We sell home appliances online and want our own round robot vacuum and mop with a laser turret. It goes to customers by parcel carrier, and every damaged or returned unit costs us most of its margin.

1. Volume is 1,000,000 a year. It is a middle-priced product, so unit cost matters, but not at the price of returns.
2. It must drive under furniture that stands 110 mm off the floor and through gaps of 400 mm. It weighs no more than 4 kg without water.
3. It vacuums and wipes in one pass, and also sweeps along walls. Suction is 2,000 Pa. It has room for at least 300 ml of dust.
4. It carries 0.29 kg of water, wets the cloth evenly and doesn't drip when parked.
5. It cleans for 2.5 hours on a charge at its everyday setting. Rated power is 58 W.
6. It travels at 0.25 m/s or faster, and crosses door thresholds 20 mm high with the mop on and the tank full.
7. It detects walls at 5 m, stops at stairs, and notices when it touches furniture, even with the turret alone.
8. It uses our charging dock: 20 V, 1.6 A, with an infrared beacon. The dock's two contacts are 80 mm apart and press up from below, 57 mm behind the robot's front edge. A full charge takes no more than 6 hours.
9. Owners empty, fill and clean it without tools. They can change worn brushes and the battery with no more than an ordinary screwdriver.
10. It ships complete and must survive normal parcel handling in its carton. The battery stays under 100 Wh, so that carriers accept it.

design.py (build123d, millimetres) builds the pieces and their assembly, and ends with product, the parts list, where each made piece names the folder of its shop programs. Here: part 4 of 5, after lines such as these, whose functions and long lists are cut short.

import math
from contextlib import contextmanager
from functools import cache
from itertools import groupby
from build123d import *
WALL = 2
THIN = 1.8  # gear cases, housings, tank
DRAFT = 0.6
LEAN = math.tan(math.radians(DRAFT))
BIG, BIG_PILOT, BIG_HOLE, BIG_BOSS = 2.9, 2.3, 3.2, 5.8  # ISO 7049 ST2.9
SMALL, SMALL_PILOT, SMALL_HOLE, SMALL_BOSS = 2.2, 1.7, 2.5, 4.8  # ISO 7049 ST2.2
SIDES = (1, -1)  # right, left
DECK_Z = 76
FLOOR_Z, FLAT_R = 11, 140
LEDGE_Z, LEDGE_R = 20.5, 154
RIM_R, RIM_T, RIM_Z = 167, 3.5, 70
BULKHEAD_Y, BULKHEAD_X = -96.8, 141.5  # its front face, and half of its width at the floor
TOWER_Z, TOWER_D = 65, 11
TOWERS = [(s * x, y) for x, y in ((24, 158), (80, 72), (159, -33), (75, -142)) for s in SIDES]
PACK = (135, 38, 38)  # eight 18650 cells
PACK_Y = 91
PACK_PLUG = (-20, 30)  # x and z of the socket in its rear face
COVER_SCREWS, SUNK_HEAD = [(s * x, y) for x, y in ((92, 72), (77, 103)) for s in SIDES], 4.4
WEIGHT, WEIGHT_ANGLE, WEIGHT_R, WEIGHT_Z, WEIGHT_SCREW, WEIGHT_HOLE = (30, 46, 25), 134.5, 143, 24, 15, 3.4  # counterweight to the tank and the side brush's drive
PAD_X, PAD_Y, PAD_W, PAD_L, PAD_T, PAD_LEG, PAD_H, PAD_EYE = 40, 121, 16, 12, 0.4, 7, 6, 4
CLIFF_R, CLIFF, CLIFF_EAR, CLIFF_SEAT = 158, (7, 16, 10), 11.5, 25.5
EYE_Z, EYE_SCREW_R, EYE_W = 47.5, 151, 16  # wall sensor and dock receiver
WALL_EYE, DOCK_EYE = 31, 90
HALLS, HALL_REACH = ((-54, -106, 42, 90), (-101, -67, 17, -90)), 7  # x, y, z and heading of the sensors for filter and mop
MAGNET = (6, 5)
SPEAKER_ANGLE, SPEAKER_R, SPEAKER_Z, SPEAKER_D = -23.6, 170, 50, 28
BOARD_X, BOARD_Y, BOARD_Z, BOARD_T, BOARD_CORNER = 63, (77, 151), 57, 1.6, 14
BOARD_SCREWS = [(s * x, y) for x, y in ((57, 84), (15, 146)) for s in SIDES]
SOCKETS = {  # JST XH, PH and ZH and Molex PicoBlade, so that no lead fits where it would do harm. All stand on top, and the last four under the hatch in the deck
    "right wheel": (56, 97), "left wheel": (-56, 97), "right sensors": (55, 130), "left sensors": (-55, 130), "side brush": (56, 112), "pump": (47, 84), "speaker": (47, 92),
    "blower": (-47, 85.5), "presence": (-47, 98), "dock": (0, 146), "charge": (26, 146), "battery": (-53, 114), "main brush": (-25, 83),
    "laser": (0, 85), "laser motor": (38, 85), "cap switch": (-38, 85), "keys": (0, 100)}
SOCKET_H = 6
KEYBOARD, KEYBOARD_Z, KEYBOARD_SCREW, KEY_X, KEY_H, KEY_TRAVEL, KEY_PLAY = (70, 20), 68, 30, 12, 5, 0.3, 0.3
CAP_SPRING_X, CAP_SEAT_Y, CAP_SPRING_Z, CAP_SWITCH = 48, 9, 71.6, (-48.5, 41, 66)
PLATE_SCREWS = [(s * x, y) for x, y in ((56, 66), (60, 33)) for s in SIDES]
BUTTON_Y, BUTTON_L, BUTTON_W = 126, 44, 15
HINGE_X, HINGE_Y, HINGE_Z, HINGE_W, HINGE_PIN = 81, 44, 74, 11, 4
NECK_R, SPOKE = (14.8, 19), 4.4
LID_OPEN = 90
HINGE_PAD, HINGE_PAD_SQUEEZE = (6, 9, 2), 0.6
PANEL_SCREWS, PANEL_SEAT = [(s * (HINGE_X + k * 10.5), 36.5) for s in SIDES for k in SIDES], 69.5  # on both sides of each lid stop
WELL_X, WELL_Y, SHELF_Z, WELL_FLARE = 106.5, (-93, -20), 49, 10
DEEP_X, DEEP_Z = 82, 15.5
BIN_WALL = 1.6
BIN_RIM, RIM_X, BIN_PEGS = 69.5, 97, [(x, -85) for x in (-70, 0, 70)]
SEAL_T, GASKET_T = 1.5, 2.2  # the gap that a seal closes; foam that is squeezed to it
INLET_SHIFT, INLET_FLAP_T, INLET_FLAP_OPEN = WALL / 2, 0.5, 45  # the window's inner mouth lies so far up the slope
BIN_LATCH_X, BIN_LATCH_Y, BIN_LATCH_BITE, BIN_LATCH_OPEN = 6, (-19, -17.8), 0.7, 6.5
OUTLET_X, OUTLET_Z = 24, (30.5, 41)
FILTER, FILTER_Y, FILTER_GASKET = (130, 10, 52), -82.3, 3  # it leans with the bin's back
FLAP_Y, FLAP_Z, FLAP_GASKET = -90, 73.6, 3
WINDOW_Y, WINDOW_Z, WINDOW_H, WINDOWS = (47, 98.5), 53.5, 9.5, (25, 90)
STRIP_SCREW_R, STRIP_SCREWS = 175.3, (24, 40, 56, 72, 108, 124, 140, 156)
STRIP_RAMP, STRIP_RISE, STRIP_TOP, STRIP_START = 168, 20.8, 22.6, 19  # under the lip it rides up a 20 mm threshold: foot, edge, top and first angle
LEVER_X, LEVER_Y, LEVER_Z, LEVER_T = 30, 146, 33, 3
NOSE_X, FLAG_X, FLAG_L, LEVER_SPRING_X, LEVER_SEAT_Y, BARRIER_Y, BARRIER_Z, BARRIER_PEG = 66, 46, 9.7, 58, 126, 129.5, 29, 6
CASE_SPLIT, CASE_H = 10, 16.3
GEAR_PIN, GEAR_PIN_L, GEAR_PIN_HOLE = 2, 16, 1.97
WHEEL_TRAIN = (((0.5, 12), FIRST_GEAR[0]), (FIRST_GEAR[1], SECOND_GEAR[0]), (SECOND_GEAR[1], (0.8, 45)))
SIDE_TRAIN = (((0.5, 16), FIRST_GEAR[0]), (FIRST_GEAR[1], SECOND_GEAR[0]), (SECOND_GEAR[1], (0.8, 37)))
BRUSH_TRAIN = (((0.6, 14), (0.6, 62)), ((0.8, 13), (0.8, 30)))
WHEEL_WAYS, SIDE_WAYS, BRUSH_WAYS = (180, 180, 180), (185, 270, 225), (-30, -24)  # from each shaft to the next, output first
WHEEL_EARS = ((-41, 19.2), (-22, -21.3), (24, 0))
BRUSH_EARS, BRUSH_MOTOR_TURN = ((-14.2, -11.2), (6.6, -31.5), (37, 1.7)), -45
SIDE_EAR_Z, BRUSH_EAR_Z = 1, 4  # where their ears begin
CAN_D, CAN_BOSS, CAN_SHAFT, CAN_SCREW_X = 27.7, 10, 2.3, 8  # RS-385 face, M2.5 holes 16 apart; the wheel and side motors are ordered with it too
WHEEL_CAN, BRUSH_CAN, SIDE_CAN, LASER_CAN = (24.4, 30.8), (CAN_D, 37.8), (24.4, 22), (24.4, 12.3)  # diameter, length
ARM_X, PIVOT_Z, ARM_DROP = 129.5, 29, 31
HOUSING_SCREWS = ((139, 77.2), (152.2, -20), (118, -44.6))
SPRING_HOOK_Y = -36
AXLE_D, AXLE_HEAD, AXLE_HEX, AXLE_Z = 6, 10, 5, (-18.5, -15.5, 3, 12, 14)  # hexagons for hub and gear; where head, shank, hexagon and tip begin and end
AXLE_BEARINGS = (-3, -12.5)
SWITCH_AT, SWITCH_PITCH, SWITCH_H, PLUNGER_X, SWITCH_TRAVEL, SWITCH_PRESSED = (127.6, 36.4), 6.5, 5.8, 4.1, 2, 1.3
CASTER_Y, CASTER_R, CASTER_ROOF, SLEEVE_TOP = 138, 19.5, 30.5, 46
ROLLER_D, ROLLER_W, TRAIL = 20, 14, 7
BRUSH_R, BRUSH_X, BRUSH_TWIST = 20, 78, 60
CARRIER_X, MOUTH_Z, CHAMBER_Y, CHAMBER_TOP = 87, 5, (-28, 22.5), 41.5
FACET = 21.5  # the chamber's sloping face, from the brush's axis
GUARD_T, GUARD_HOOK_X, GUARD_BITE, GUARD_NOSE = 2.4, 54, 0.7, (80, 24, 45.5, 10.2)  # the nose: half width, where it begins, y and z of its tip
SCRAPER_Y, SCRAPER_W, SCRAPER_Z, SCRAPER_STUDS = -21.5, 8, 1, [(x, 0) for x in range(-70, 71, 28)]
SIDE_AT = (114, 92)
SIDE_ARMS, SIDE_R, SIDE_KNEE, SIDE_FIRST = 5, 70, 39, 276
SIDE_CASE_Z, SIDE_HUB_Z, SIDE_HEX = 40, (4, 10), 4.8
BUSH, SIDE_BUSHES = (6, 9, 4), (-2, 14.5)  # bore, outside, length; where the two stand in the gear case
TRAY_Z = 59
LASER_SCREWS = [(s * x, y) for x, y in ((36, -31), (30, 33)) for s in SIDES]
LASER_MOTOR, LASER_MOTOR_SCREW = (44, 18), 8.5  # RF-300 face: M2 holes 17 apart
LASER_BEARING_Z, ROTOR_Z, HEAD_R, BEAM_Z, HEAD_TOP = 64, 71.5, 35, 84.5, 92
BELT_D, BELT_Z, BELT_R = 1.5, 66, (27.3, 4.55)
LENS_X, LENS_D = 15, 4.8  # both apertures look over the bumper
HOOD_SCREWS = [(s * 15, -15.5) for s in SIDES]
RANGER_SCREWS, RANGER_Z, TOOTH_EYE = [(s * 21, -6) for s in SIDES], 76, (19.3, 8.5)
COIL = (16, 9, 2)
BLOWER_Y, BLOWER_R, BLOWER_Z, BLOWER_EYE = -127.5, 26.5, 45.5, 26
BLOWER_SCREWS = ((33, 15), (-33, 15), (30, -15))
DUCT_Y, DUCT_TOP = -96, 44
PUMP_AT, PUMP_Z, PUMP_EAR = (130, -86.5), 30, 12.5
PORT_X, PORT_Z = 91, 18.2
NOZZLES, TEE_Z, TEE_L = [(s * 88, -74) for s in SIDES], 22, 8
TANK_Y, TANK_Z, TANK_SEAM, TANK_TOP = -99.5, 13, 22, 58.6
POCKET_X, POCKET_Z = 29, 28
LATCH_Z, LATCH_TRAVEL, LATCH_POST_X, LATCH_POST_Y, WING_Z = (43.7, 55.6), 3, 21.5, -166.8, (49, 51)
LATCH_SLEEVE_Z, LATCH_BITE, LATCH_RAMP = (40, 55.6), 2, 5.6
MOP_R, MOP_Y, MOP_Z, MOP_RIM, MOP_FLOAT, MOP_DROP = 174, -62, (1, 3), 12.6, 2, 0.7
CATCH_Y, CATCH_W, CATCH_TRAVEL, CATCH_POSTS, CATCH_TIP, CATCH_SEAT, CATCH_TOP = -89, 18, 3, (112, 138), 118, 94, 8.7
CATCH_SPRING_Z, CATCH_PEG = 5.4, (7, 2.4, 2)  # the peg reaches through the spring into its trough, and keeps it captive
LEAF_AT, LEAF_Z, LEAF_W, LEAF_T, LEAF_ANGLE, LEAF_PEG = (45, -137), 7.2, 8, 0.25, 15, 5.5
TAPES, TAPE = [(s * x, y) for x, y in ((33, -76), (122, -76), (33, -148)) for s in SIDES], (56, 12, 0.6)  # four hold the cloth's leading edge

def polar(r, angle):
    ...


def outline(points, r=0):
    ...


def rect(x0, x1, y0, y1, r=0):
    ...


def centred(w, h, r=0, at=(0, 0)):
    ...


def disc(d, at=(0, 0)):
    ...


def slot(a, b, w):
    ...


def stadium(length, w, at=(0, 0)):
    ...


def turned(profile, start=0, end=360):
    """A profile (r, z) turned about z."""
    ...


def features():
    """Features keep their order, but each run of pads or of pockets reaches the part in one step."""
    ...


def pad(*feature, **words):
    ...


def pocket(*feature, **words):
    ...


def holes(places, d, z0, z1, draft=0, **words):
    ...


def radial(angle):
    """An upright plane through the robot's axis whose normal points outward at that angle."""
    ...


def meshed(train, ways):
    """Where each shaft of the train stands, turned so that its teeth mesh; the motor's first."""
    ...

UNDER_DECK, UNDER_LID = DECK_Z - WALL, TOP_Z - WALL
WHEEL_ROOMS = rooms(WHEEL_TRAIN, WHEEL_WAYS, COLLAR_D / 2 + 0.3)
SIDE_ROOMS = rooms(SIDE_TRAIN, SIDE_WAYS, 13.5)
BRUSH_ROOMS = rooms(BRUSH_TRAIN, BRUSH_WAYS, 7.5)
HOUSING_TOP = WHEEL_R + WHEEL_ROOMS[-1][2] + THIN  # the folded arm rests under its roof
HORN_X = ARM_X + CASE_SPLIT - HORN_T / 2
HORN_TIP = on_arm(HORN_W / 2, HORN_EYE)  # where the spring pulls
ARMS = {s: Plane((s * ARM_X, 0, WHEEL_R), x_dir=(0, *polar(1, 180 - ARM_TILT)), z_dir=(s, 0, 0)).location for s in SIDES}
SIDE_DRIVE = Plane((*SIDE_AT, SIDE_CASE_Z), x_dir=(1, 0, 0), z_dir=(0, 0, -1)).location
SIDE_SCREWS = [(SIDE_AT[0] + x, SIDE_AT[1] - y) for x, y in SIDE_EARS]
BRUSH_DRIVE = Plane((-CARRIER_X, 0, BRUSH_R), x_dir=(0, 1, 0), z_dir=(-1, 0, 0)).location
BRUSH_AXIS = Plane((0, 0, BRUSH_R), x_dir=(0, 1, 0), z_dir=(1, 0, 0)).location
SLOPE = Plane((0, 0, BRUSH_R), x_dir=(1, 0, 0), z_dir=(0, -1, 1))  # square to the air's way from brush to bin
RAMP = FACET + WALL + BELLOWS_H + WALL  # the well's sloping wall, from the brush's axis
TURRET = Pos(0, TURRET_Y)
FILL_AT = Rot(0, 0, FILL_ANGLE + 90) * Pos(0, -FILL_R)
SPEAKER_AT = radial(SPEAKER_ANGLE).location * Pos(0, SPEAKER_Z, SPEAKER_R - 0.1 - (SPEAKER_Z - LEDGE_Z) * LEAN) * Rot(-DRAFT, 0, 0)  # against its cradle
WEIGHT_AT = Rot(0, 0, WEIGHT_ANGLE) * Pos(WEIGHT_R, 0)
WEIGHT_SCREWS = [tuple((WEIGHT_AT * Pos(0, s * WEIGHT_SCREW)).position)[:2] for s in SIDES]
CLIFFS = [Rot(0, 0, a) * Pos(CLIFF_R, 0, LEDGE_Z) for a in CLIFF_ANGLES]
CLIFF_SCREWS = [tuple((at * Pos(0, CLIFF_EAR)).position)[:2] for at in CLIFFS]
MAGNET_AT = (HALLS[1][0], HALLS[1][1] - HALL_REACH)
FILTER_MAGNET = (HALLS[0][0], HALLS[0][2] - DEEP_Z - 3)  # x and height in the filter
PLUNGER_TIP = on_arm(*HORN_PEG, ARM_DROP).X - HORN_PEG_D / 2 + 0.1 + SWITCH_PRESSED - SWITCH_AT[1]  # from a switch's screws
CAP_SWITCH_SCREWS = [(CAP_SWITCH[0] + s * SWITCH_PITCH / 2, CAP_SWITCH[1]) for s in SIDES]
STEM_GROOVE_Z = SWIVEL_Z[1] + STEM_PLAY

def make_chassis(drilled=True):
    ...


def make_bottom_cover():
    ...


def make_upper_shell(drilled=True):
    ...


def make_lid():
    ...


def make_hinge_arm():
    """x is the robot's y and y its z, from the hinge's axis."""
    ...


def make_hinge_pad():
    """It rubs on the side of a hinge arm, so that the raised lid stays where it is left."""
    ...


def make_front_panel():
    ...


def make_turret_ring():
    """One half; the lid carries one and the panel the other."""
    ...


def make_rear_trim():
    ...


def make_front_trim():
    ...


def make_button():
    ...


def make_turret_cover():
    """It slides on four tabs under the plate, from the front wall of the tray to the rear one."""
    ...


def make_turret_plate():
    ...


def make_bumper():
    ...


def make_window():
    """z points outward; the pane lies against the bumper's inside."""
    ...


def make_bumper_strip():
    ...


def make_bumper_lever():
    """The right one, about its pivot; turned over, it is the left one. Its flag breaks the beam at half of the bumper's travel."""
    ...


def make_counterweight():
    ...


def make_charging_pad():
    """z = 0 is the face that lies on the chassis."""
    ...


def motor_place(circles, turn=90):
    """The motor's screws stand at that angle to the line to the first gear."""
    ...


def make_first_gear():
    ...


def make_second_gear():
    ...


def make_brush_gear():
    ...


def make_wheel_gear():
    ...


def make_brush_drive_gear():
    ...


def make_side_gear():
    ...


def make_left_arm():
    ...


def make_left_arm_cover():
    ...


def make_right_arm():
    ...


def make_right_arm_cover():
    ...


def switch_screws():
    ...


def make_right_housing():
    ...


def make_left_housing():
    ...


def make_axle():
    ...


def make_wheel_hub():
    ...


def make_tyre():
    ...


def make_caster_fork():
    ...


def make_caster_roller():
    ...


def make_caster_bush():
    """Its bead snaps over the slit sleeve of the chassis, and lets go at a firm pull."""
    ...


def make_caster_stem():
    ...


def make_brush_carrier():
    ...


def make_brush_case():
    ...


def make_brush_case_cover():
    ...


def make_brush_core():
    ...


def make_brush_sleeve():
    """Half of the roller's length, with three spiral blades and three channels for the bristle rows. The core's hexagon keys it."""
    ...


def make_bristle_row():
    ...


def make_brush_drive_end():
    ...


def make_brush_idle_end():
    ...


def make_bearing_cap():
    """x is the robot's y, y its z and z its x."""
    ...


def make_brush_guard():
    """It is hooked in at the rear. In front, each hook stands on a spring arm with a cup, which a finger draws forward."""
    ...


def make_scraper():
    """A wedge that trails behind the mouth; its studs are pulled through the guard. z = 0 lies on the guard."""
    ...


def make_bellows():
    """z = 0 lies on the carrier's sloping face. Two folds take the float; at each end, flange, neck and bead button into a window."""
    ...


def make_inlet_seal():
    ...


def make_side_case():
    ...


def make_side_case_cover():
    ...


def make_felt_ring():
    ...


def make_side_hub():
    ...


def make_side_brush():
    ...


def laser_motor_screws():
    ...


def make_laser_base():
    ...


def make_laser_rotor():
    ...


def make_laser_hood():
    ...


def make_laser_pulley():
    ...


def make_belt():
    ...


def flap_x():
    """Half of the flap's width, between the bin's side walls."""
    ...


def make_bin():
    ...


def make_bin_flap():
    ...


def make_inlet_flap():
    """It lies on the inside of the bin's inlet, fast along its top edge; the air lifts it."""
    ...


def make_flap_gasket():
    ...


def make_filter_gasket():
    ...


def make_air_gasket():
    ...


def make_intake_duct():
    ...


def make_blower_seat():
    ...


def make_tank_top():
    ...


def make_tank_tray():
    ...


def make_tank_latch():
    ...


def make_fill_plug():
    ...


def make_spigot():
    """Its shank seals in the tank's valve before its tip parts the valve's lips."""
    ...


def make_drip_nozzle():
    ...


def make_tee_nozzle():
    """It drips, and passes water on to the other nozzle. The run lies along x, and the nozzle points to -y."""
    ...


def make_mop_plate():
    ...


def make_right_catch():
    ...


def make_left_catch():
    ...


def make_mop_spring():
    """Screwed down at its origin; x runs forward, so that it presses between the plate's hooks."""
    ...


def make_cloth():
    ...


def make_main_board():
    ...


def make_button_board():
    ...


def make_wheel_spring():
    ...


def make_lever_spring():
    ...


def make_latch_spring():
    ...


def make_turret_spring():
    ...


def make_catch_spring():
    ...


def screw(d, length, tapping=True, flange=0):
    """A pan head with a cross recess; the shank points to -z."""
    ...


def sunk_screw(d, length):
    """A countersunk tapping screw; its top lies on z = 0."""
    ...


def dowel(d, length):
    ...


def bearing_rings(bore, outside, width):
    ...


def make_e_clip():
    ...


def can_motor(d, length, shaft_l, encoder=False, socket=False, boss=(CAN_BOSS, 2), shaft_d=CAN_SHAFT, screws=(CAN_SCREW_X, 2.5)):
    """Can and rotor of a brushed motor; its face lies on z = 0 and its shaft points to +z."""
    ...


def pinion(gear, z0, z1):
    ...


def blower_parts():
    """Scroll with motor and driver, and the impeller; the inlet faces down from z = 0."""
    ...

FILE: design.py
def pump_parts():
    """Head, gearbox and motor, and the rotor with its three rollers; the flange lies on z = 0."""
    with BuildPart() as pump, features():
        pad(stadium(2 * PUMP_EAR + 6, 6), 0, WALL)
        pad(centred(17, 17, 4), 0, 12, 0)
        pad(centred(12, 10), 12, 21, 0)
        pad(disc(12) & centred(12, 10), 21, 36, 0)
        pad([disc(2.8, (s * 4.2, 7)) for s in SIDES], -14, -7, 0, Plane.YZ)  # hose barbs
        holes([(0, 0)], 13, 2, 10)
        holes([(0, 0)], 3.05, 0, 14)
        holes([(s * PUMP_EAR, 0) for s in SIDES], SMALL_HOLE, 0, WALL)
    with BuildPart() as rotor:
        pad([disc(4, polar(3.2, 120 * k)) for k in range(3)], 2.2, 9.8, 0)
        pad(disc(3), 0.5, 13.8, 0)
    return pump.part, rotor.part


def make_battery():
    with BuildPart() as pack:
        pad(centred(*PACK[1:], 9, (0, PACK[2] / 2)), -PACK[0] / 2, PACK[0] / 2, 0, Plane.YZ)
        pocket(centred(12, 6, at=PACK_PLUG), PACK[1] / 2 - 1.5, PACK[1], 0, Plane.XZ.shift_origin((0, 0, -FLOOR_Z)))  # socket
    return pack.part


def make_filter():
    width, depth, tall = FILTER
    pleats = [(-width / 2 + 3 + (width - 6) * k / 40, (depth / 2 - 1.5) * (-1) ** k) for k in range(41)]
    with BuildPart() as cartridge:
        pad(centred(width, tall, at=(0, tall / 2)) - centred(width - 7, tall - 7, at=(0, tall / 2)), -depth / 2, depth / 2, 0, Plane.XZ)
        pad(outline([(x, y - 0.6) for x, y in pleats] + [(x, y + 0.6) for x, y in reversed(pleats)]), 3, tall - 3, 0)
        pad(centred(MAGNET[0] + 10, MAGNET[0] + 3, at=(FILTER_MAGNET[0] - 3, FILTER_MAGNET[1])), -1, depth / 2, 0, Plane.XZ)
        holes([FILTER_MAGNET], MAGNET[0], 0, depth / 2, on=Plane.XZ)
    return cartridge.part


def make_cliff_sensor():
    ear = CLIFF_SEAT - LEDGE_Z
    with BuildPart() as sensor:
        pad(centred(*CLIFF[:2], 1), 0, CLIFF[2] - 2, 0)
        pad(slot((0, CLIFF_EAR), (0, 0), 5), ear, ear + 1.8)
        holes([(0, CLIFF_EAR)], SMALL_HOLE, ear, ear + 1.8)
        pad(centred(4, 10), CLIFF[2] - 2, CLIFF[2])  # socket
        holes([(0, s * 4) for s in SIDES], 4.5, 0, 1)  # sender and receiver
    return sensor.part


def make_eye():
    """An infrared module that looks along +x through the rim; its screw stands at the origin."""
    front = RIM_R - 1.4 - EYE_SCREW_R
    with BuildPart() as sensor, features():
        pad(rect(6, front, -EYE_W / 2, EYE_W / 2, 1), 0, 12, 0)
        pad(slot((0, 0), (8, 0), 6), 0, 1.6)
        holes([(0, 0)], SMALL_HOLE, 0, 1.6)
        holes([(s * 4, 6) for s in SIDES], 5.5, front - 1.5, front, on=Plane.YZ)
    return sensor.part


def make_light_barrier():
    with BuildPart() as barrier, features():
        pad(rect(-5, 5, -3, 9, 1), 0, 1.2)
        pad(rect(-4.5, 4.5, 3.6, 8.4), 1.2, 8, 0)
        pocket(rect(-1.8, 1.8, 3, 9), 3, 8, 0)
        holes([(0, 0)], SMALL_HOLE, 0, 1.2)
        holes([(0, BARRIER_PEG)], 1.7, 0, 1.5)
    return barrier.part


def make_hall_sensor():
    """Its screw stands at the origin, and the sensor hangs under its tip along x."""
    with BuildPart() as sensor, features():
        pad(rect(-3, HALL_REACH + 3, -4, 4, 1), 0, 1.2)
        pad(centred(4, 4, at=(HALL_REACH, 0)), 0, -2.8)
        pad(centred(4, 6, at=(HALL_REACH, 0)), 1.2, 4)  # socket
        holes([(0, 0)], SMALL_HOLE, 0, 1.2)
    return sensor.part


def switch_parts():
    """Case and plunger, which points to -y. A horn's peg presses it over the last 2 degrees of the wheel's drop, and the turret's cap over the end of its travel."""
    with BuildPart() as case, features():
        pad(rect(-6.4, 6.4, -5, 2), 0, SWITCH_H, 0)
        pad([centred(0.5, 3, at=(x, 3.5)) for x in (-5.08, 0, 5.08)], 2.3, 3.5)
        pocket(rect(PLUNGER_X - 1.25, PLUNGER_X + 1.25, -5, SWITCH_TRAVEL - 3.5), 2.25, 3.55)
        holes([(s * SWITCH_PITCH / 2, 0) for s in SIDES], 2.35, 0, SWITCH_H)
    with BuildPart() as plunger:
        pad(rect(PLUNGER_X - 1.2, PLUNGER_X + 1.2, -PLUNGER_TIP, -3.5), 2.3, 3.5)
    return case.part, plunger.part


def make_bush():
    with BuildPart() as bush:
        pad(disc(BUSH[1]) - disc(BUSH[0]), 0, BUSH[2], 0)
        chamfer(bush.edges().filter_by(GeomType.CIRCLE), 0.2)
    return bush.part


def key_parts():
    with BuildPart() as case:
        pad(centred(6, 6), 0, 3.5, 0)
        holes([(0, 0)], 3.6, 2.5 - KEY_TRAVEL, 3.5)
    with BuildPart() as plunger:
        pad(disc(3.5), 2.5, KEY_H)
    return case.part, plunger.part


def make_speaker():
    r = SPEAKER_D / 2
    with BuildPart() as speaker:
        add(turned([(0, -1.2), (r - 2.4, -0.6), (r - 2, 0), (r, 0), (r, -2), (r - 2.6, -2), (r - 3.6, -3), (6, -3), (6, -4.5), (0, -4.5)]))
    return speaker.part


def make_ranger():
    """Laser diode, lens and line camera on their board."""
    with BuildPart() as ranger, features():
        pad(rect(-29, 29, -10, 14, 4), RANGER_Z, RANGER_Z + 1.2)
        pad(rect(-21, 21, -2, 14, 1), RANGER_Z + 1.2, BEAM_Z + 4, 0)
        pad([disc(LENS_D, (s * LENS_X, BEAM_Z)) for s in SIDES], -14, -27, 0, Plane.XZ)
        pad(disc(4, TOOTH_EYE), RANGER_Z, TRAY_Z + 9.5, 0)  # sees the base's teeth go by
        holes(RANGER_SCREWS, SMALL_HOLE, RANGER_Z, RANGER_Z + 1.2)
    return ranger.part


def make_coil():
    with BuildPart() as coil:
        pad(disc(COIL[0]) - disc(COIL[1]), 0, COIL[2])
    return coil.part


def make_tank_valve():
    with BuildPart() as valve:
        add(turned([(1.85, -0.5), (3.5, -0.5), (3.5, 0), (3, 0), (3, THIN), (3.2, THIN + 0.2), (2.8, 3.5), (2.8, 5), (2.1, 7), (2.1, 8), (1.4, 8), (1.4, 7), (1.85, 5)]))
    return valve.part


def make_magnet():
    with BuildPart() as magnet:
        pad(disc(MAGNET[0]), 0, MAGNET[1], 0)
    return magnet.part


def make_hook_tape():
    with BuildPart() as tape:
        pad(centred(*TAPE[:2], 2), 0, TAPE[2])
    return tape.part


def upward(x, y, z):
    """Where a screw stands that is driven from below."""
    return Pos(x, y, z) * Rot(180, 0, 0)


def pointing(origin, way):
    return Plane(origin, z_dir=way).location


def point(place, x=0, y=0, z=0):
    return [round(v, 3) for v in (place * Pos(x, y, z)).position]


def lead(d, finish, *corners, start="frame", end="frame"):
    """A cable through its corners, each bent to three diameters; start and end are the bodies that carry its two ends."""
    points = [Vector(*corner) for corner in corners]
    ways = [(b - a).normalized() for a, b in zip(points, points[1:])]
    middle = start if start == end else "frame"
    through = [(start, points[0], ways[0])]
    for corner, before, after in zip(points[1:], ways, ways[1:]):
        reach = max(0.8, 3.05 * d * math.tan(math.radians(before.get_angle(after)) / 2))
        through += [(middle, corner - before * reach, before), (middle, corner + after * reach, after)]
    through.append((end, points[-1], ways[-1]))
    through = [spot for spot, following in zip(through, through[1:]) if (following[1] - spot[1]).length > 1 or spot is through[0]] + through[-1:]
    return {"d": d, "finish": finish, "through": [[body, [round(v, 2) for v in at], [round(v, 3) for v in way]] for body, at, way in through]}


def pair(*corners, apart=(1.2, 0, 0), **ends):
    """A red and a black wire side by side; apart: from the red one's last two corners to the black one's."""
    beside = [Vector(*corner) + Vector(0.8, 0.8, 0) for corner in corners[:-2]] + [Vector(*corner) + Vector(apart) for corner in corners[-2:]]
    return lead(1.1, "red rubber", *corners, **ends), lead(1.1, "black rubber", *beside, **ends)


def ribbon(cores, across, *corners, **ends):
    """Wires (diameter, finish, place) side by side; across: from one place to the next where they start."""
    points, across = [Vector(*corner) for corner in corners], Vector(across)
    ways, spread = [(b - a).normalized() for a, b in zip(points, points[1:])], [across]
    for before, after in zip(ways, ways[1:]):
        mitre = (before + after).normalized()
        spread.append(across - before * across.dot(mitre) / before.dot(mitre))
        across = across - mitre * 2 * across.dot(mitre)
    return [lead(d, finish, *(at + step * place for at, step in zip(points, [*spread, across])), **ends) for d, finish, place in cores]


def plug(socket, d, along=0):
    """Where a lead rises from an upright socket on the main board, and its first corner."""
    (x, y), top = SOCKETS[socket], BOARD_Z + BOARD_T + SOCKET_H
    return (x, y + along, top - 1), (x, y + along, top + 3.05 * d - 0.5)


if __name__ == "__main__":
    wheel_gears, side_gears, brush_gears = meshed(WHEEL_TRAIN, WHEEL_WAYS), meshed(SIDE_TRAIN, SIDE_WAYS), meshed(BRUSH_TRAIN, BRUSH_WAYS)
    ears = {s: [ARMS[s] * Pos(x, -s * y, CASE_SPLIT + WALL) for x, y in WHEEL_EARS] for s in SIDES}
    motor_seats = [*(ARMS[s] * motor_place(WHEEL_ROOMS) for s in SIDES), SIDE_DRIVE * motor_place(SIDE_ROOMS), BRUSH_DRIVE * motor_place(BRUSH_ROOMS, BRUSH_MOTOR_TURN)]
    first_gears = [*(ARMS[s] * wheel_gears[1] for s in SIDES), SIDE_DRIVE * side_gears[1]]
    second_gears = [*(ARMS[s] * wheel_gears[2] for s in SIDES), SIDE_DRIVE * side_gears[2]]
    side_brush = Pos(*SIDE_AT) * Rot(0, 0, SIDE_FIRST)
    caster, blower, pump = Pos(0, CASTER_Y), Pos(0, BLOWER_Y, BLOWER_Z), Pos(*PUMP_AT, PUMP_Z)
    laser_motor = TURRET * Pos(*LASER_MOTOR, TRAY_Z) * Rot(0, 0, 90)
    idle_end, pad_x = CARRIER_X - 4.5, HINGE_X + (HINGE_W + HINGE_PAD[0]) / 2 - HINGE_PAD_SQUEEZE
    halves = [BRUSH_AXIS * Pos(0, 0, z) * Rot(0, 0, turn) for z, turn in ((-BRUSH_X, 0), (0, BRUSH_TWIST))]
    leaves = [Pos(s * LEAF_AT[0], LEAF_AT[1], LEAF_Z) * Rot(0, 0, 90) for s in SIDES]
    keys = [Pos(s * KEY_X, BUTTON_Y, KEYBOARD_Z + BOARD_T) for s in SIDES]
    eyes = [Rot(0, 0, a) * Pos(EYE_SCREW_R, 0, EYE_Z) for a in (WALL_EYE, DOCK_EYE)]
    switches = [upward(*SWITCH_AT, HOUSING_TOP + SWITCH_H), Pos(-SWITCH_AT[0], SWITCH_AT[1], HOUSING_TOP) * Rot(0, 0, 180)]
    cap_switch = upward(*CAP_SWITCH[:2], CAP_SWITCH[2] + SWITCH_H)
    filter_at = Pos(0, FILTER_Y, DEEP_Z + BIN_WALL + FILTER[1] / 2 * LEAN) * Rot(DRAFT, 0, 0)
    halls = [Pos(x, y, z) * Rot(0, 0, heading) for x, y, z, heading in HALLS]
    inlet_flap = SLOPE.offset(RAMP + SEAL_T + BIN_WALL).location
    gasket_z, filter_z = sum(OUTLET_Z) / 2, DEEP_Z + BIN_WALL + FILTER[2] / 2
    bin_back = Pos(0, WELL_Y[0] + SEAL_T + BIN_WALL + (DECK_Z - filter_z) * LEAN, filter_z) * Rot(DRAFT - 90, 0, 0)

    wheel_motor, wheel_rotor = can_motor(*WHEEL_CAN, 9, encoder=True)
    brush_motor, brush_rotor = can_motor(*BRUSH_CAN, 13.5, socket=True)
    side_motor, side_rotor = can_motor(*SIDE_CAN, 9)
    laser_can, laser_rotor = can_motor(*LASER_CAN, 8, boss=(6, 1.2), shaft_d=2, screws=(LASER_MOTOR_SCREW, 2))
    scroll, impeller = blower_parts()
    pump_case, pump_rotor = pump_parts()
    key, key_plunger = key_parts()
    switch, switch_plunger = switch_parts()
    keeper = screw(SMALL, 6, flange=6.5)
    axle_inner, axle_outer = bearing_rings(AXLE_D, 13, 5)
    brush_inner, brush_outer = bearing_rings(12, 21, 5)
    idle_inner, idle_outer = bearing_rings(3, 7, 3)
    laser_inner, laser_outer = bearing_rings(20, 32, 7)
    ring, hinge_arm, hinge_pad, window, lever, contact = make_turret_ring(), make_hinge_arm(), make_hinge_pad(), make_window(), make_bumper_lever(), make_charging_pad()
    first_gear, second_gear, wheel_gear, wheel_pinion = make_first_gear(), make_second_gear(), make_wheel_gear(), pinion(WHEEL_TRAIN[0][0], 4, 9)
    axle, hub, tyre, sleeve, bristles, gasket = make_axle(), make_wheel_hub(), make_tyre(), make_brush_sleeve(), make_bristle_row(), make_air_gasket()
    wheel_spring, lever_spring, latch_spring, catch_spring, leaf = make_wheel_spring(), make_lever_spring(), make_latch_spring(), make_catch_spring(), make_mop_spring()
    cliff, eye, barrier, bush, coil, tape = make_cliff_sensor(), make_eye(), make_light_barrier(), make_bush(), make_coil(), make_hook_tape()
    clip, hall, cap_spring = make_e_clip(), make_hall_sensor(), make_turret_spring()

    assembly = Compound(children=[
        make_chassis(),  # Chassis-1
        make_bottom_cover(),  # Bottom cover-1
        make_upper_shell(),  # Upper shell-1
        make_rear_trim(),  # Rear trim-1
        make_front_panel(),  # Front panel-1
        make_lid(),  # Lid-1
        *[TURRET * Rot(0, 0, turn) * ring for turn in (0, 180)],  # Turret ring
        *[Plane.YZ.location * Pos(HINGE_Y, HINGE_Z, s * HINGE_X) * hinge_arm for s in SIDES],  # Hinge arm
        *[Pos(s * pad_x, HINGE_Y - sum(NECK_R) / 2, UNDER_DECK - HINGE_PAD[2]) * hinge_pad for s in SIDES],  # Hinge pad
        TURRET * make_turret_cover(),  # Turret cover-1
        make_turret_plate(),  # Turret plate-1
        *[pointing((s * CAP_SPRING_X, CAP_SEAT_Y, CAP_SPRING_Z), (0, 1, 0)) * cap_spring for s in SIDES],  # Turret spring
        cap_switch * switch,  # Cap switch-1
        cap_switch * switch_plunger,  # Cap switch plunger-1
        *[Pos(x, y, CAP_SWITCH[2] + SWITCH_H) * screw(SMALL, 13) for x, y in CAP_SWITCH_SCREWS],  # Cap switch screw
        Pos(0, BUTTON_Y) * make_button(),  # Button-1
        *[upward(x, y, TOWER_Z - WALL) * screw(BIG, 9.5) for x, y in TOWERS],  # Shell screw
        *[upward(x, y, FLOOR_Z - WALL) * sunk_screw(SMALL, 9.5) for x, y in COVER_SCREWS],  # Cover screw
        *[Pos(x, y, DECK_Z) * screw(SMALL, 6.5) for x, y in PLATE_SCREWS],  # Turret screw
        *[upward(x, y, PANEL_SEAT - WALL) * screw(SMALL, 9.5) for x, y in PANEL_SCREWS],  # Panel screw

        make_bumper(),  # Bumper-1
        make_front_trim(),  # Front trim-1
        make_bumper_strip(),  # Bumper strip-1
        *[radial(a).location * window for a in WINDOWS],  # Window
        *[upward(*polar(STRIP_SCREW_R, a), STRIP_TOP - 1.1) * screw(SMALL, 5) for a in STRIP_SCREWS],  # Strip screw
        *[Pos(s * LEVER_X, LEVER_Y, LEVER_Z + LEVER_T / 2) * Rot(0, 90 - s * 90, 0) * lever for s in SIDES],  # Bumper lever
        *[Pos(s * LEVER_X, LEVER_Y, LEVER_Z + LEVER_T + 0.2) * keeper for s in SIDES],  # Lever screw
        *[pointing((s * LEVER_SPRING_X, LEVER_SEAT_Y, LEVER_Z + LEVER_T / 2), (0, 1, 0)) * lever_spring for s in SIDES],  # Lever spring
        *[Pos(s * FLAG_X, BARRIER_Y, BARRIER_Z) * barrier for s in SIDES],  # Light barrier
        *[Pos(s * FLAG_X, BARRIER_Y, BARRIER_Z + 1.2) * screw(SMALL, 6.5) for s in SIDES],  # Barrier screw

        ARMS[1] * make_right_arm(),  # Right arm-1
        ARMS[-1] * make_left_arm(),  # Left arm-1
        ARMS[1] * make_right_arm_cover(),  # Right arm cover-1
        ARMS[-1] * make_left_arm_cover(),  # Left arm cover-1
        make_right_housing(),  # Right housing-1
        make_left_housing(),  # Left housing-1
        *[at * wheel_motor for at in motor_seats[:2]],  # Wheel motor
        *[ARMS[s] * wheel_gears[0] * wheel_rotor for s in SIDES],  # Wheel motor rotor
        *[ARMS[s] * wheel_gears[0] * wheel_pinion for s in SIDES],  # Wheel pinion
        *[at * first_gear for at in first_gears],  # First gear
        *[at * second_gear for at in second_gears],  # Second gear
        *[ARMS[s] * wheel_gear for s in SIDES],  # Wheel gear
        *[at * dowel(GEAR_PIN, GEAR_PIN_L) for pair in zip(first_gears, second_gears) for at in pair],  # Gear pin
        *[at * Pos(s * CAN_SCREW_X, 0, WALL) * screw(2.5, 5, False) for at in motor_seats for s in SIDES],  # Motor screw
        *[at * screw(SMALL, 6.5) for s in SIDES for at in ears[s]],  # Arm screw
        *[ARMS[s] * axle for s in SIDES],  # Axle
        *[ARMS[s] * Pos(0, 0, AXLE_Z[3] + 0.12) * Rot(0, 0, 180) * clip for s in SIDES],  # Axle clip

        *[ARMS[s] * Pos(0, 0, z) * axle_inner for s in SIDES for z in AXLE_BEARINGS],  # Axle bearing inner ring
        *[ARMS[s] * Pos(0, 0, z) * axle_outer for s in SIDES for z in AXLE_BEARINGS],  # Axle bearing outer ring
        *[ARMS[s] * hub for s in SIDES],  # Wheel hub
        *[ARMS[s] * tyre for s in SIDES],  # Tyre
        *[pointing((s * HORN_X, SPRING_HOOK_Y, HORN_TIP.Y), (0, 1, 0)) * wheel_spring for s in SIDES],  # Wheel spring
        *[at * switch for at in switches],  # Drop switch
        *[at * switch_plunger for at in switches],  # Drop switch plunger
        *[Pos(s * x, y, HOUSING_TOP + SWITCH_H) * screw(SMALL, 13) for s in SIDES for x, y in switch_screws()],  # Switch screw
        *[Pos(s * x, y, PIVOT_Z + WALL) * screw(BIG, 9.5) for s in SIDES for x, y in HOUSING_SCREWS],  # Housing screw

        caster * make_caster_fork(),  # Caster fork-1
        caster * make_caster_stem(),  # Caster stem-1
        caster * make_caster_bush(),  # Caster bush-1
        caster * Pos(0, 0, STEM_GROOVE_Z + 0.02) * clip,  # Caster clip-1
        pointing((0, CASTER_Y - TRAIL, ROLLER_D / 2), (1, 0, 0)) * make_caster_roller(),  # Caster roller-1
        pointing((-10, CASTER_Y - TRAIL, ROLLER_D / 2), (1, 0, 0)) * dowel(3, 20),  # Caster axle-1

        make_brush_carrier(),  # Brush carrier-1
        BRUSH_DRIVE * make_brush_case(),  # Brush case-1
        BRUSH_DRIVE * make_brush_case_cover(),  # Brush case cover-1
        motor_seats[3] * brush_motor,  # Brush motor-1
        BRUSH_DRIVE * brush_gears[0] * brush_rotor,  # Brush motor rotor-1
        BRUSH_DRIVE * brush_gears[0] * pinion(BRUSH_TRAIN[0][0], 7.5, 13.5),  # Brush pinion-1
        BRUSH_DRIVE * brush_gears[1] * make_brush_gear(),  # Brush gear-1
        BRUSH_DRIVE * brush_gears[1] * dowel(GEAR_PIN, GEAR_PIN_L),  # Gear pin-7
        BRUSH_DRIVE * make_brush_drive_gear(),  # Brush drive gear-1
        BRUSH_DRIVE * Pos(0, 0, -4) * brush_inner,  # Drive bearing inner ring-1
        BRUSH_DRIVE * Pos(0, 0, -4) * brush_outer,  # Drive bearing outer ring-1
        *[BRUSH_DRIVE * Pos(x, y, CASE_SPLIT + WALL) * screw(SMALL, 13) for x, y in BRUSH_EARS],  # Brush case screw
        BRUSH_AXIS * make_brush_core(),  # Brush core-1
        *[at * sleeve for at in halves],  # Brush sleeve
        *[at * Rot(0, 0, 60 + 120 * k) * bristles for at in halves for k in range(3)],  # Bristle row
        BRUSH_DRIVE * Pos(0, 0, BRUSH_X - CARRIER_X) * make_brush_drive_end(),  # Brush drive end-1
        BRUSH_AXIS * Pos(0, 0, BRUSH_X) * make_brush_idle_end(),  # Brush idle end-1
        BRUSH_AXIS * Pos(0, 0, idle_end - 9) * dowel(3, 12),  # Brush pin-1
        BRUSH_AXIS * Pos(0, 0, idle_end) * idle_inner,  # Idle bearing inner ring-1
        BRUSH_AXIS * Pos(0, 0, idle_end) * idle_outer,  # Idle bearing outer ring-1
        Plane.YZ.location * make_bearing_cap(),  # Bearing cap-1
        make_brush_guard(),  # Brush guard-1
        Pos(0, SCRAPER_Y, MOUTH_Z - GUARD_T) * make_scraper(),  # Scraper-1
        SLOPE.offset(FACET + WALL).location * make_bellows(),  # Bellows-1
        SLOPE.offset(RAMP).location * Pos(0, INLET_SHIFT) * make_inlet_seal(),  # Inlet seal-1

        SIDE_DRIVE * make_side_case(),  # Side case-1
        SIDE_DRIVE * make_side_case_cover(),  # Side case cover-1
        motor_seats[2] * side_motor,  # Side motor-1
        SIDE_DRIVE * side_gears[0] * side_rotor,  # Side motor rotor-1
        SIDE_DRIVE * side_gears[0] * pinion(SIDE_TRAIN[0][0], 4, 9),  # Side pinion-1
        SIDE_DRIVE * make_side_gear(),  # Side gear-1
        *[SIDE_DRIVE * Pos(0, 0, z) * bush for z in SIDE_BUSHES],  # Side bush
        *[Pos(x, y, SIDE_CASE_Z - SIDE_EAR_Z) * screw(SMALL, 16) for x, y in SIDE_SCREWS],  # Side drive screw
        Pos(*SIDE_AT, SIDE_HUB_Z[1]) * make_felt_ring(),  # Felt ring-1
        side_brush * make_side_hub(),  # Side brush hub-1
        side_brush * make_side_brush(),  # Side brush-1
        upward(*SIDE_AT, SIDE_HUB_Z[0] + 1.9) * screw(SMALL, 9.5),  # Side brush screw-1

        TURRET * make_laser_base(),  # Laser base-1
        TURRET * make_laser_rotor(),  # Laser rotor-1
        TURRET * make_laser_hood(),  # Laser hood-1
        TURRET * make_ranger(),  # Ranging module-1
        TURRET * Pos(0, 0, LASER_BEARING_Z) * laser_inner,  # Laser bearing inner ring-1
        TURRET * Pos(0, 0, LASER_BEARING_Z) * laser_outer,  # Laser bearing outer ring-1
        *[TURRET * Pos(0, 0, z) * coil for z in (ROTOR_Z - 0.5 - COIL[2], ROTOR_Z)],  # Power coil
        laser_motor * laser_can,  # Laser motor-1
        laser_motor * laser_rotor,  # Laser motor rotor-1
        TURRET * Pos(*LASER_MOTOR) * make_laser_pulley(),  # Laser pulley-1
        TURRET * Pos(0, 0, BELT_Z) * make_belt(),  # Laser belt-1
        *[TURRET * Pos(x, y, TRAY_Z + WALL) * screw(2, 4, False) for x, y in laser_motor_screws()],  # Laser motor screw
        *[TURRET * Pos(x, y, TRAY_Z + WALL) * screw(SMALL, 6.5) for x, y in LASER_SCREWS],  # Laser screw
        *[TURRET * Pos(x, y, HEAD_TOP - 2.4) * screw(SMALL, 6.5) for x, y in HOOD_SCREWS],  # Hood screw
        *[TURRET * Pos(x, y, RANGER_Z + 1.2) * screw(SMALL, 6.5) for x, y in RANGER_SCREWS],  # Ranger screw

        make_bin(),  # Bin-1
        make_bin_flap(),  # Bin flap-1
        inlet_flap * make_inlet_flap(),  # Inlet flap-1
        *[pointing((s * (flap_x() - 5.4), FLAP_Y, FLAP_Z), (s, 0, 0)) * dowel(2, 8) for s in SIDES],  # Flap pin
        filter_at * make_filter(),  # Filter-1
        filter_at * Plane.XZ.location * Pos(*FILTER_MAGNET) * make_magnet(),  # Filter magnet-1
        bin_back * make_filter_gasket(),  # Filter gasket-1
        Pos(0, 0, BIN_RIM) * make_flap_gasket(),  # Flap gasket-1
        *[Plane.XZ.location * Pos(0, gasket_z, -y) * gasket for y in (WELL_Y[0] + 0.4 + GASKET_T, WELL_Y[0] - WALL + 0.4)],  # Air gasket
        make_intake_duct(),  # Intake duct-1
        Pos(0, BLOWER_Y, DUCT_TOP - (GASKET_T - SEAL_T) / 2) * make_blower_seat(),  # Blower seat-1
        blower * scroll,  # Blower-1
        blower * impeller,  # Blower impeller-1
        *[blower * Pos(x, y, WALL) * screw(SMALL, 9.5) for x, y in BLOWER_SCREWS],  # Blower screw

        make_tank_top(),  # Tank top-1
        make_tank_tray(),  # Tank tray-1
        make_tank_latch(),  # Tank latch-1
        *[Pos(s * LATCH_POST_X, LATCH_POST_Y, POCKET_Z) * latch_spring for s in SIDES],  # Latch spring
        *[Pos(s * LATCH_POST_X, LATCH_POST_Y, LATCH_SLEEVE_Z[1]) * keeper for s in SIDES],  # Latch screw
        FILL_AT * make_fill_plug(),  # Fill plug-1
        pointing((PORT_X, TANK_Y, PORT_Z), (0, -1, 0)) * make_tank_valve(),  # Tank valve-1
        pointing((PORT_X, BULKHEAD_Y - 0.03, PORT_Z), (0, -1, 0)) * make_spigot(),  # Spigot-1
        Plane.YZ.location * Pos(NOZZLES[0][1], TEE_Z, NOZZLES[0][0]) * make_tee_nozzle(),  # Tee nozzle-1
        upward(*NOZZLES[1], FLOOR_Z + WALL) * make_drip_nozzle(),  # Drip nozzle-1
        pump * pump_case,  # Pump-1
        pump * pump_rotor,  # Pump rotor-1
        *[pump * Pos(s * PUMP_EAR, 0, WALL) * screw(SMALL, 6.5) for s in SIDES],  # Pump screw

        make_mop_plate(),  # Mop plate-1
        make_cloth(),  # Mop cloth-1
        *[Pos(x, y, MOP_Z[0]) * tape for x, y in TAPES],  # Hook tape
        Pos(*MAGNET_AT, MOP_Z[1]) * make_magnet(),  # Mop magnet-1
        make_right_catch(),  # Right catch-1
        make_left_catch(),  # Left catch-1
        *[pointing((s * CATCH_SEAT, CATCH_Y, CATCH_SPRING_Z), (s, 0, 0)) * catch_spring for s in SIDES],  # Catch spring
        *[Pos(s * CATCH_POSTS[1], CATCH_Y, CATCH_TOP) * keeper for s in SIDES],  # Catch screw
        *[at * leaf for at in leaves],  # Mop spring
        *[at * Pos(0, 0, LEAF_T) * screw(SMALL, 5) for at in leaves],  # Mop spring screw

        Pos(0, PACK_Y, FLOOR_Z) * make_battery(),  # Battery-1
        WEIGHT_AT * Pos(0, 0, WEIGHT_Z) * make_counterweight(),  # Counterweight-1
        *[Pos(x, y, WEIGHT_Z + WEIGHT[2]) * screw(BIG, 32) for x, y in WEIGHT_SCREWS],  # Weight screw
        Pos(0, 0, BOARD_Z) * make_main_board(),  # Main board-1
        *[Pos(x, y, BOARD_Z + BOARD_T) * screw(SMALL, 6.5) for x, y in BOARD_SCREWS],  # Board screw
        Pos(0, BUTTON_Y, KEYBOARD_Z) * make_button_board(),  # Button board-1
        *[upward(s * KEYBOARD_SCREW, BUTTON_Y, KEYBOARD_Z) * screw(SMALL, 6.5) for s in SIDES],  # Button board screw
        *[at * key for at in keys],  # Key
        *[at * key_plunger for at in keys],  # Key plunger
        *[at * cliff for at in CLIFFS],  # Cliff sensor
        *[Pos(x, y, CLIFF_SEAT + 1.8) * screw(SMALL, 6.5) for x, y in CLIFF_SCREWS],  # Cliff sensor screw
        *[at * hall for at in halls],  # Hall sensor
        *[at * Pos(0, 0, 1.2) * screw(SMALL, 6.5) for at in halls],  # Hall sensor screw
        eyes[0] * eye,  # Wall sensor-1
        eyes[1] * eye,  # Dock receiver-1
        *[at * Pos(0, 0, 1.6) * screw(SMALL, 6.5) for at in eyes],  # Sensor screw
        *[Pos(s * PAD_X, PAD_Y, FLOOR_Z) * contact for s in SIDES],  # Charging pad
        SPEAKER_AT * make_speaker(),  # Loudspeaker-1
    ])

    def made(name, material, finish, **more):
        return {name: {"folder": name.lower().replace(" ", "_"), "material": material, "finish": finish, **more}}

    def bought(names, what, **more):
        return {name: {"bought": what, **more} for name in names.split(", ")}

    def tapped(x, d, pitch):
        return [{"male": False, "d": d, "pitch": pitch, "from": [s * x, 0, 0], "to": [s * x, 0, -3.5]} for s in SIDES]

    def copies(name, *numbers):
        return [f"{name}-{n}" for n in numbers]

    def every(name, count):
        return copies(name, *range(1, count + 1))

    def one(*names, n=1):
        return [f"{name}-{n}" for name in names]

    def hinge(name, on, moves, at, axis, **more):
        return {"name": name, "type": "hinge", "on": on, "moves": moves, "at": list(at), "axis": list(axis), **more}

    def slide(name, on, moves, at, axis, travel, **more):
        return {"name": name, "type": "slide", "on": on, "moves": moves, "at": list(at), "axis": list(axis), "range": travel, **more}

    def put(names, way, travel, **more):
        return {"put": names, "from": list(way), "travel": travel, **more}

    def group(name, *steps):
        return {"group": name, "steps": list(steps)}

    def mesh(follows, drive, stage, between):
        (_, small), (_, large) = stage
        return {"follows": follows, "drive": drive, "ratio": -large / small, "between": between}

    BLACK, GLOSS, GREY, SILVER, SMOKE, WHITE = "#2b2b2d plastic", "#505053 paint", "#6e6e70 plastic", "#98989c paint", "#58585c clear", "white plastic"
    POM, UP, DOWN, RIGHT, LEFT, FRONT, REAR, AIRWAY = "acetal (POM)", (0, 0, 1), (0, 0, -1), (1, 0, 0), (-1, 0, 0), (0, 1, 0), (0, -1, 0), tuple(SLOPE.z_dir)
    HANDS = ((1, 1, "right", "Right"), (2, -1, "left", "Left"))
    WHEEL_MOTOR = "wheel motor RK-370, 14.4 V 6 W, 7000 rpm, with magnetic encoder and fitted 12-tooth pinion"
    BRUSH_MOTOR = "brush roller motor RS-385, 14.4 V 12 W, 14000 rpm, with socket and fitted 14-tooth pinion"
    SIDE_MOTOR, LASER_DRIVE = "side brush motor RC-320, 14.4 V 2 W, 12000 rpm, with fitted 16-tooth pinion", "turret motor RF-300, 5 V 0.5 W, 4000 rpm, knurled shaft"
    DETECTOR = "snap-action detector switch 13 x 7 x 6, 1 A, pin plunger with 2 mm of travel, trips at 0.6"
    BLOWER, PUMP, KEY = "brushless motor with centrifugal blower and driver, 14.4 V 32 W, 24000 rpm, 2000 Pa", "peristaltic pump 5 V 1 W, 6 ml/min, with gear motor", "tactile switch 6 x 6 x 5, 1.6 N"
    CARTRIDGE = "pleated HEPA filter cartridge 130 x 52 x 10, washable, with a magnet in its frame"

    pieces = {
        **made("Chassis", "PC-ABS", BLACK), **made("Bottom cover", "PC-ABS", BLACK), **made("Upper shell", "PC-ABS", BLACK),
        **made("Front panel", "ABS", GLOSS), **made("Lid", "ABS", GLOSS), **made("Hinge arm", "PC-ABS", BLACK), **made("Hinge pad", "rubber EPDM", "black rubber"),
        **made("Rear trim", "ABS", SILVER), **made("Front trim", "ABS", SILVER), **made("Turret ring", "ABS", SILVER),
        **made("Turret cover", "PC-ABS", "#3c3c3e plastic"), **made("Turret plate", "PC-ABS", "#3c3c3e plastic"), **made("Button", "PC", GREY),
        **made("Bumper", "PC-ABS", BLACK), **made("Bumper strip", "PC-ABS", BLACK), **made("Window", "PC", "#08080a plastic"), **made("Bumper lever", POM, WHITE),
        **made("Right arm", "ABS", BLACK), **made("Left arm", "ABS", BLACK), **made("Right arm cover", "ABS", BLACK), **made("Left arm cover", "ABS", BLACK),
        **made("Right housing", "PC-ABS", BLACK), **made("Left housing", "PC-ABS", BLACK),
        **made("First gear", POM, WHITE), **made("Second gear", "PA6", WHITE), **made("Wheel gear", POM, WHITE),
        **made("Axle", "cold-heading steel C10C", "steel"), **made("Wheel hub", "ABS", BLACK), **made("Tyre", "TPE", "black rubber"),
        **made("Caster fork", "PA6", BLACK), **made("Caster roller", "PA6", WHITE), **made("Caster stem", "cold-heading steel C10C", "steel"), **made("Caster bush", POM, WHITE),
        **made("Brush carrier", "PC-ABS", BLACK), **made("Brush case", "ABS", BLACK), **made("Brush case cover", "ABS", BLACK),
        **made("Brush gear", "PA6", WHITE), **made("Brush drive gear", POM, WHITE), **made("Brush core", "ABS", GREY),
        **made("Brush sleeve", "rubber EPDM", "#c8502a rubber"), **made("Brush drive end", "ABS", GREY), **made("Brush idle end", "ABS", GREY),
        **made("Bearing cap", POM, GREY), **made("Brush guard", "ABS", GREY), **made("Scraper", "rubber EPDM", "black rubber"),
        **made("Bellows", "silicone", "black rubber"), **made("Inlet seal", "rubber EPDM", "grey rubber"),
        **made("Side case", "ABS", BLACK), **made("Side case cover", "ABS", BLACK), **made("Side gear", POM, WHITE), **made("Felt ring", "felt", "grey felt"),
        **made("Side brush hub", "PA6", BLACK), **made("Side brush", "silicone", "black rubber"),
        **made("Laser base", "PC-ABS", BLACK), **made("Laser rotor", "PC-ABS", "#4a4a4c plastic"), **made("Laser hood", "PC-ABS", "#4a4a4c plastic"), **made("Laser pulley", POM, WHITE),
        **made("Bin", "PC", SMOKE), **made("Bin flap", "PC", SMOKE), **made("Inlet flap", "rubber EPDM", "black rubber"), **made("Air gasket", "foam", "black foam"),
        **made("Flap gasket", "foam", "black foam"), **made("Filter gasket", "foam", "black foam"),
        **made("Intake duct", "ABS", BLACK), **made("Blower seat", "foam", "black foam"),
        **made("Tank top", "PC", SMOKE), **made("Tank tray", "PC", SMOKE), **made("Tank latch", POM, GREY), **made("Fill plug", "silicone", "#38383a rubber"),
        **made("Spigot", "ABS", WHITE), **made("Tee nozzle", "ABS", WHITE), **made("Drip nozzle", "ABS", WHITE),
        **made("Mop plate", "PC", SMOKE), **made("Mop cloth", "fabric", "grey fabric"), **made("Right catch", POM, GREY), **made("Left catch", POM, GREY),
        **made("Mop spring", "stainless spring steel 301", "stainless steel", flexible=True), **made("Charging pad", "brass C260", "nickel"),
        **made("Wheel spring", "spring steel", "steel"), **made("Lever spring", "spring steel", "steel"), **made("Turret spring", "spring steel", "steel"),
        **made("Latch spring", "stainless steel 304", "stainless steel"), **made("Catch spring", "stainless steel 304", "stainless steel"),
        **made("Counterweight", "mild steel S235", "zinc steel"), **made("Main board", "FR4", "green"), **made("Button board", "FR4", "green"),
        **bought("Shell screw, Housing screw", "TAPPING 2.9x9.5"),
        **bought("Lever screw, Latch screw, Catch screw", "washer-head screw for plastics 2.2 x 6, flange 6.5, stainless A2", material="stainless steel 304", finish="stainless steel", grams=0.4,
                 threads=[{"male": True, "d": SMALL, "pitch": -0.8, "from": [0, 0, 0], "to": [0, 0, -6]}]),
        **bought("Cover screw", "countersunk tapping screw ISO 7050 ST2.2 x 9.5", material="steel", finish="zinc steel", grams=0.3,
                 threads=[{"male": True, "d": SMALL, "pitch": -0.8, "from": [0, 0, -WALL], "to": [0, 0, -9.5]}]),
        **bought("Panel screw, Blower screw, Side brush screw", "TAPPING 2.2x9.5"), **bought("Brush case screw, Switch screw, Cap switch screw", "TAPPING 2.2x13"), **bought("Side drive screw", "TAPPING 2.2x16"),
        **bought("Turret screw, Arm screw, Hall sensor screw, Barrier screw, Laser screw, Hood screw, Ranger screw, Pump screw, Board screw, Button board screw, Sensor screw, Cliff sensor screw", "TAPPING 2.2x6.5"),
        **bought("Weight screw", "TAPPING 2.9x32"), **bought("Mop spring screw, Strip screw", "TAPPING 2.2x5 A2", finish="stainless steel"),
        **bought("Motor screw", "ISO7045 M2.5x5"), **bought("Laser motor screw", "ISO7045 M2x4"),  # both with a locking patch
        **bought("Gear pin", "ISO2338 2x16"), **bought("Flap pin", "stainless pin 2 x 8, A2", material="stainless steel 304", finish="stainless steel", grams=0.2),
        **bought("Caster axle", "steel pin 3 x 20, knurled at one end", material="steel", finish="steel", grams=1.1),
        **bought("Brush pin", "steel pin 3 x 12, knurled at one end", material="steel", finish="steel", grams=0.7),
        **bought("Caster clip, Axle clip", "DIN6799 4"), **bought("Mop magnet", "MAGNET 6x5"),
        **bought("Axle bearing inner ring, Axle bearing outer ring", "BEARING 686"), **bought("Drive bearing inner ring, Drive bearing outer ring", "BEARING 6801"),
        **bought("Idle bearing inner ring, Idle bearing outer ring", "BEARING 683"), **bought("Laser bearing inner ring, Laser bearing outer ring", "BEARING 6804"),
        **bought("Wheel motor", WHEEL_MOTOR, material="steel", finish="zinc steel", grams=42, threads=tapped(CAN_SCREW_X, 2.5, 0.45)),
        **bought("Wheel motor rotor", WHEEL_MOTOR, material="steel", finish="steel", grams=16),
        **bought("Brush motor", BRUSH_MOTOR, material="steel", finish="zinc steel", grams=53, threads=tapped(CAN_SCREW_X, 2.5, 0.45)),
        **bought("Brush motor rotor", BRUSH_MOTOR, material="steel", finish="steel", grams=23),
        **bought("Side motor", SIDE_MOTOR, material="steel", finish="zinc steel", grams=26, threads=tapped(CAN_SCREW_X, 2.5, 0.45)),
        **bought("Side motor rotor", SIDE_MOTOR, material="steel", finish="steel", grams=9),
        **bought("Laser motor", LASER_DRIVE, material="steel", finish="zinc steel", grams=17, threads=tapped(LASER_MOTOR_SCREW, 2, 0.4)),
        **bought("Laser motor rotor", LASER_DRIVE, material="steel", finish="steel", grams=5),
        **bought("Wheel pinion", WHEEL_MOTOR, material="brass", finish="brass", grams=1.1),
        **bought("Side pinion", SIDE_MOTOR, material="brass", finish="brass", grams=2.1),
        **bought("Brush pinion", BRUSH_MOTOR, material="brass", finish="brass", grams=2.7),
        **bought("Blower", BLOWER, material="pbt", finish="black plastic", grams=105), **bought("Blower impeller", BLOWER, material="pbt", finish="grey plastic", grams=30),
        **bought("Pump", PUMP, material="pbt", finish="grey plastic", grams=20), **bought("Pump rotor", PUMP, material="acetal", finish=WHITE, grams=2),
        **bought("Key", KEY, material="pbt", finish="black plastic", grams=0.25), **bought("Key plunger", KEY, material="pbt", finish="black plastic", grams=0.05),
        **bought("Battery", "lithium-ion battery pack 14.4 V 6800 mAh, 8 cells 18650, with protection board, 7 A fuse, thermistor and socket", material="pvc", finish="blue plastic", grams=400),
        **bought("Ranging module", "laser triangulation ranging module 5 V 1 W, 6 m, with angle sensor", material="pbt", finish="black plastic", grams=24),
        **bought("Power coil", "rotary power and data coupler 16 x 9 x 2, 5 V 1 W, coil with its driver", material="copper", finish="copper", grams=2),
        **bought("Laser belt", "round drive belt 1.5 mm, endless, 195 long", material="rubber", finish="black rubber", grams=0.5),
        **bought("Bristle row", "spiral strip brush, nylon bristles in a T-foot 4 x 1.2, 78 long", material="nylon", finish="black plastic", grams=1),
        **bought("Filter", CARTRIDGE, material="pp", finish="white plastic", grams=17), **bought("Filter magnet", CARTRIDGE, material="neodymium", finish="nickel", grams=1.1),
        **bought("Cliff sensor", "infrared cliff sensor module 3.3 V", material="pc", finish="black plastic", grams=3),
        **bought("Wall sensor", "infrared distance sensor module 3.3 V", material="pc", finish="black plastic", grams=5),
        **bought("Dock receiver", "infrared beacon receiver module 3.3 V", material="pc", finish="black plastic", grams=5),
        **bought("Light barrier", "slotted optical switch 3.3 V on its board", material="pbt", finish="black plastic", grams=1),
        **bought("Hall sensor", "Hall switch 3.3 V, 3 mT, on its board", material="pbt", finish="black plastic", grams=0.6),
        **bought("Drop switch, Cap switch", DETECTOR, material="pbt", finish="black plastic", grams=0.7), **bought("Drop switch plunger, Cap switch plunger", DETECTOR, material="pbt", finish="red plastic", grams=0.02),
        **bought("Side bush", "oil-soaked plain bearing, bronze, bore 6, outside 9, 4 long", material="bronze", finish="bronze", grams=1),
        **bought("Loudspeaker", "voice prompt speaker, mylar cone 28 mm, 8 ohm, 1 W", material="steel", finish="blackened steel", grams=6),
        **bought("Tank valve", "self-closing cross-slit valve, silicone, for a 5.6 hole", material="silicone", finish="grey rubber", grams=0.2),
        **bought("Hook tape", "self-adhesive hook tape 56 x 12", material="nylon", finish="grey plastic", grams=0.3),
    }

    bodies = {
        "frame": ["Chassis-1"],
        "lid": ["Lid-1", "Turret ring-2", *every("Hinge arm", 2)],
        "button": ["Button-1", *every("Key plunger", 2)],
        "cap": ["Turret cover-1"], "cap switch": ["Cap switch plunger-1"],
        "bumper": [*one("Bumper", "Front trim", "Bumper strip"), *every("Window", 2), *every("Strip screw", 8)],
        "caster": one("Caster fork", "Caster stem", "Caster clip", "Caster axle"),
        "roller": ["Caster roller-1"],
        "carrier": [*one("Brush carrier", "Brush case", "Brush case cover", "Brush motor", "Drive bearing outer ring", "Idle bearing outer ring", "Bearing cap", "Brush guard", "Scraper", "Bellows"),
                    "Gear pin-7", *copies("Motor screw", 7, 8), *every("Brush case screw", 3)],
        "main brush": [*one("Brush core", "Brush drive end", "Brush idle end", "Brush pin", "Brush drive gear", "Drive bearing inner ring", "Idle bearing inner ring"),
                       *every("Brush sleeve", 2), *every("Bristle row", 6)],
        "brush gear": ["Brush gear-1"], "brush rotor": one("Brush motor rotor", "Brush pinion"),
        "side brush": one("Side gear", "Side brush hub", "Side brush", "Side brush screw", "Felt ring"),
        "side second gear": ["Second gear-3"], "side first gear": ["First gear-3"], "side rotor": one("Side motor rotor", "Side pinion"),
        "laser head": [*one("Laser rotor", "Laser hood", "Ranging module", "Laser bearing outer ring"), "Power coil-2", *every("Hood screw", 2), *every("Ranger screw", 2)],
        "laser motor": one("Laser motor rotor", "Laser pulley"),
        "impeller": ["Blower impeller-1"], "pump rotor": ["Pump rotor-1"],
        "bin": one("Bin", "Filter gasket", "Flap gasket", "Inlet flap"), "filter": one("Filter", "Filter magnet"), "flap": ["Bin flap-1", *every("Flap pin", 2)],
        "tank": [*one("Tank top", "Tank tray", "Fill plug", "Tank valve"), *every("Latch screw", 2), *every("Latch spring", 2)], "latch": ["Tank latch-1"],
        "mop": [*one("Mop plate", "Mop cloth", "Mop magnet"), *every("Hook tape", len(TAPES)), *(c for name in ("Catch screw", "Catch spring", "Mop spring", "Mop spring screw") for c in every(name, 2))],
    }
    brush_centre, side_centre = (0, 0, BRUSH_R), (*SIDE_AT, SIDE_CASE_Z)
    bin_free = {"lid": LID_OPEN, "bin latch": BIN_LATCH_OPEN}
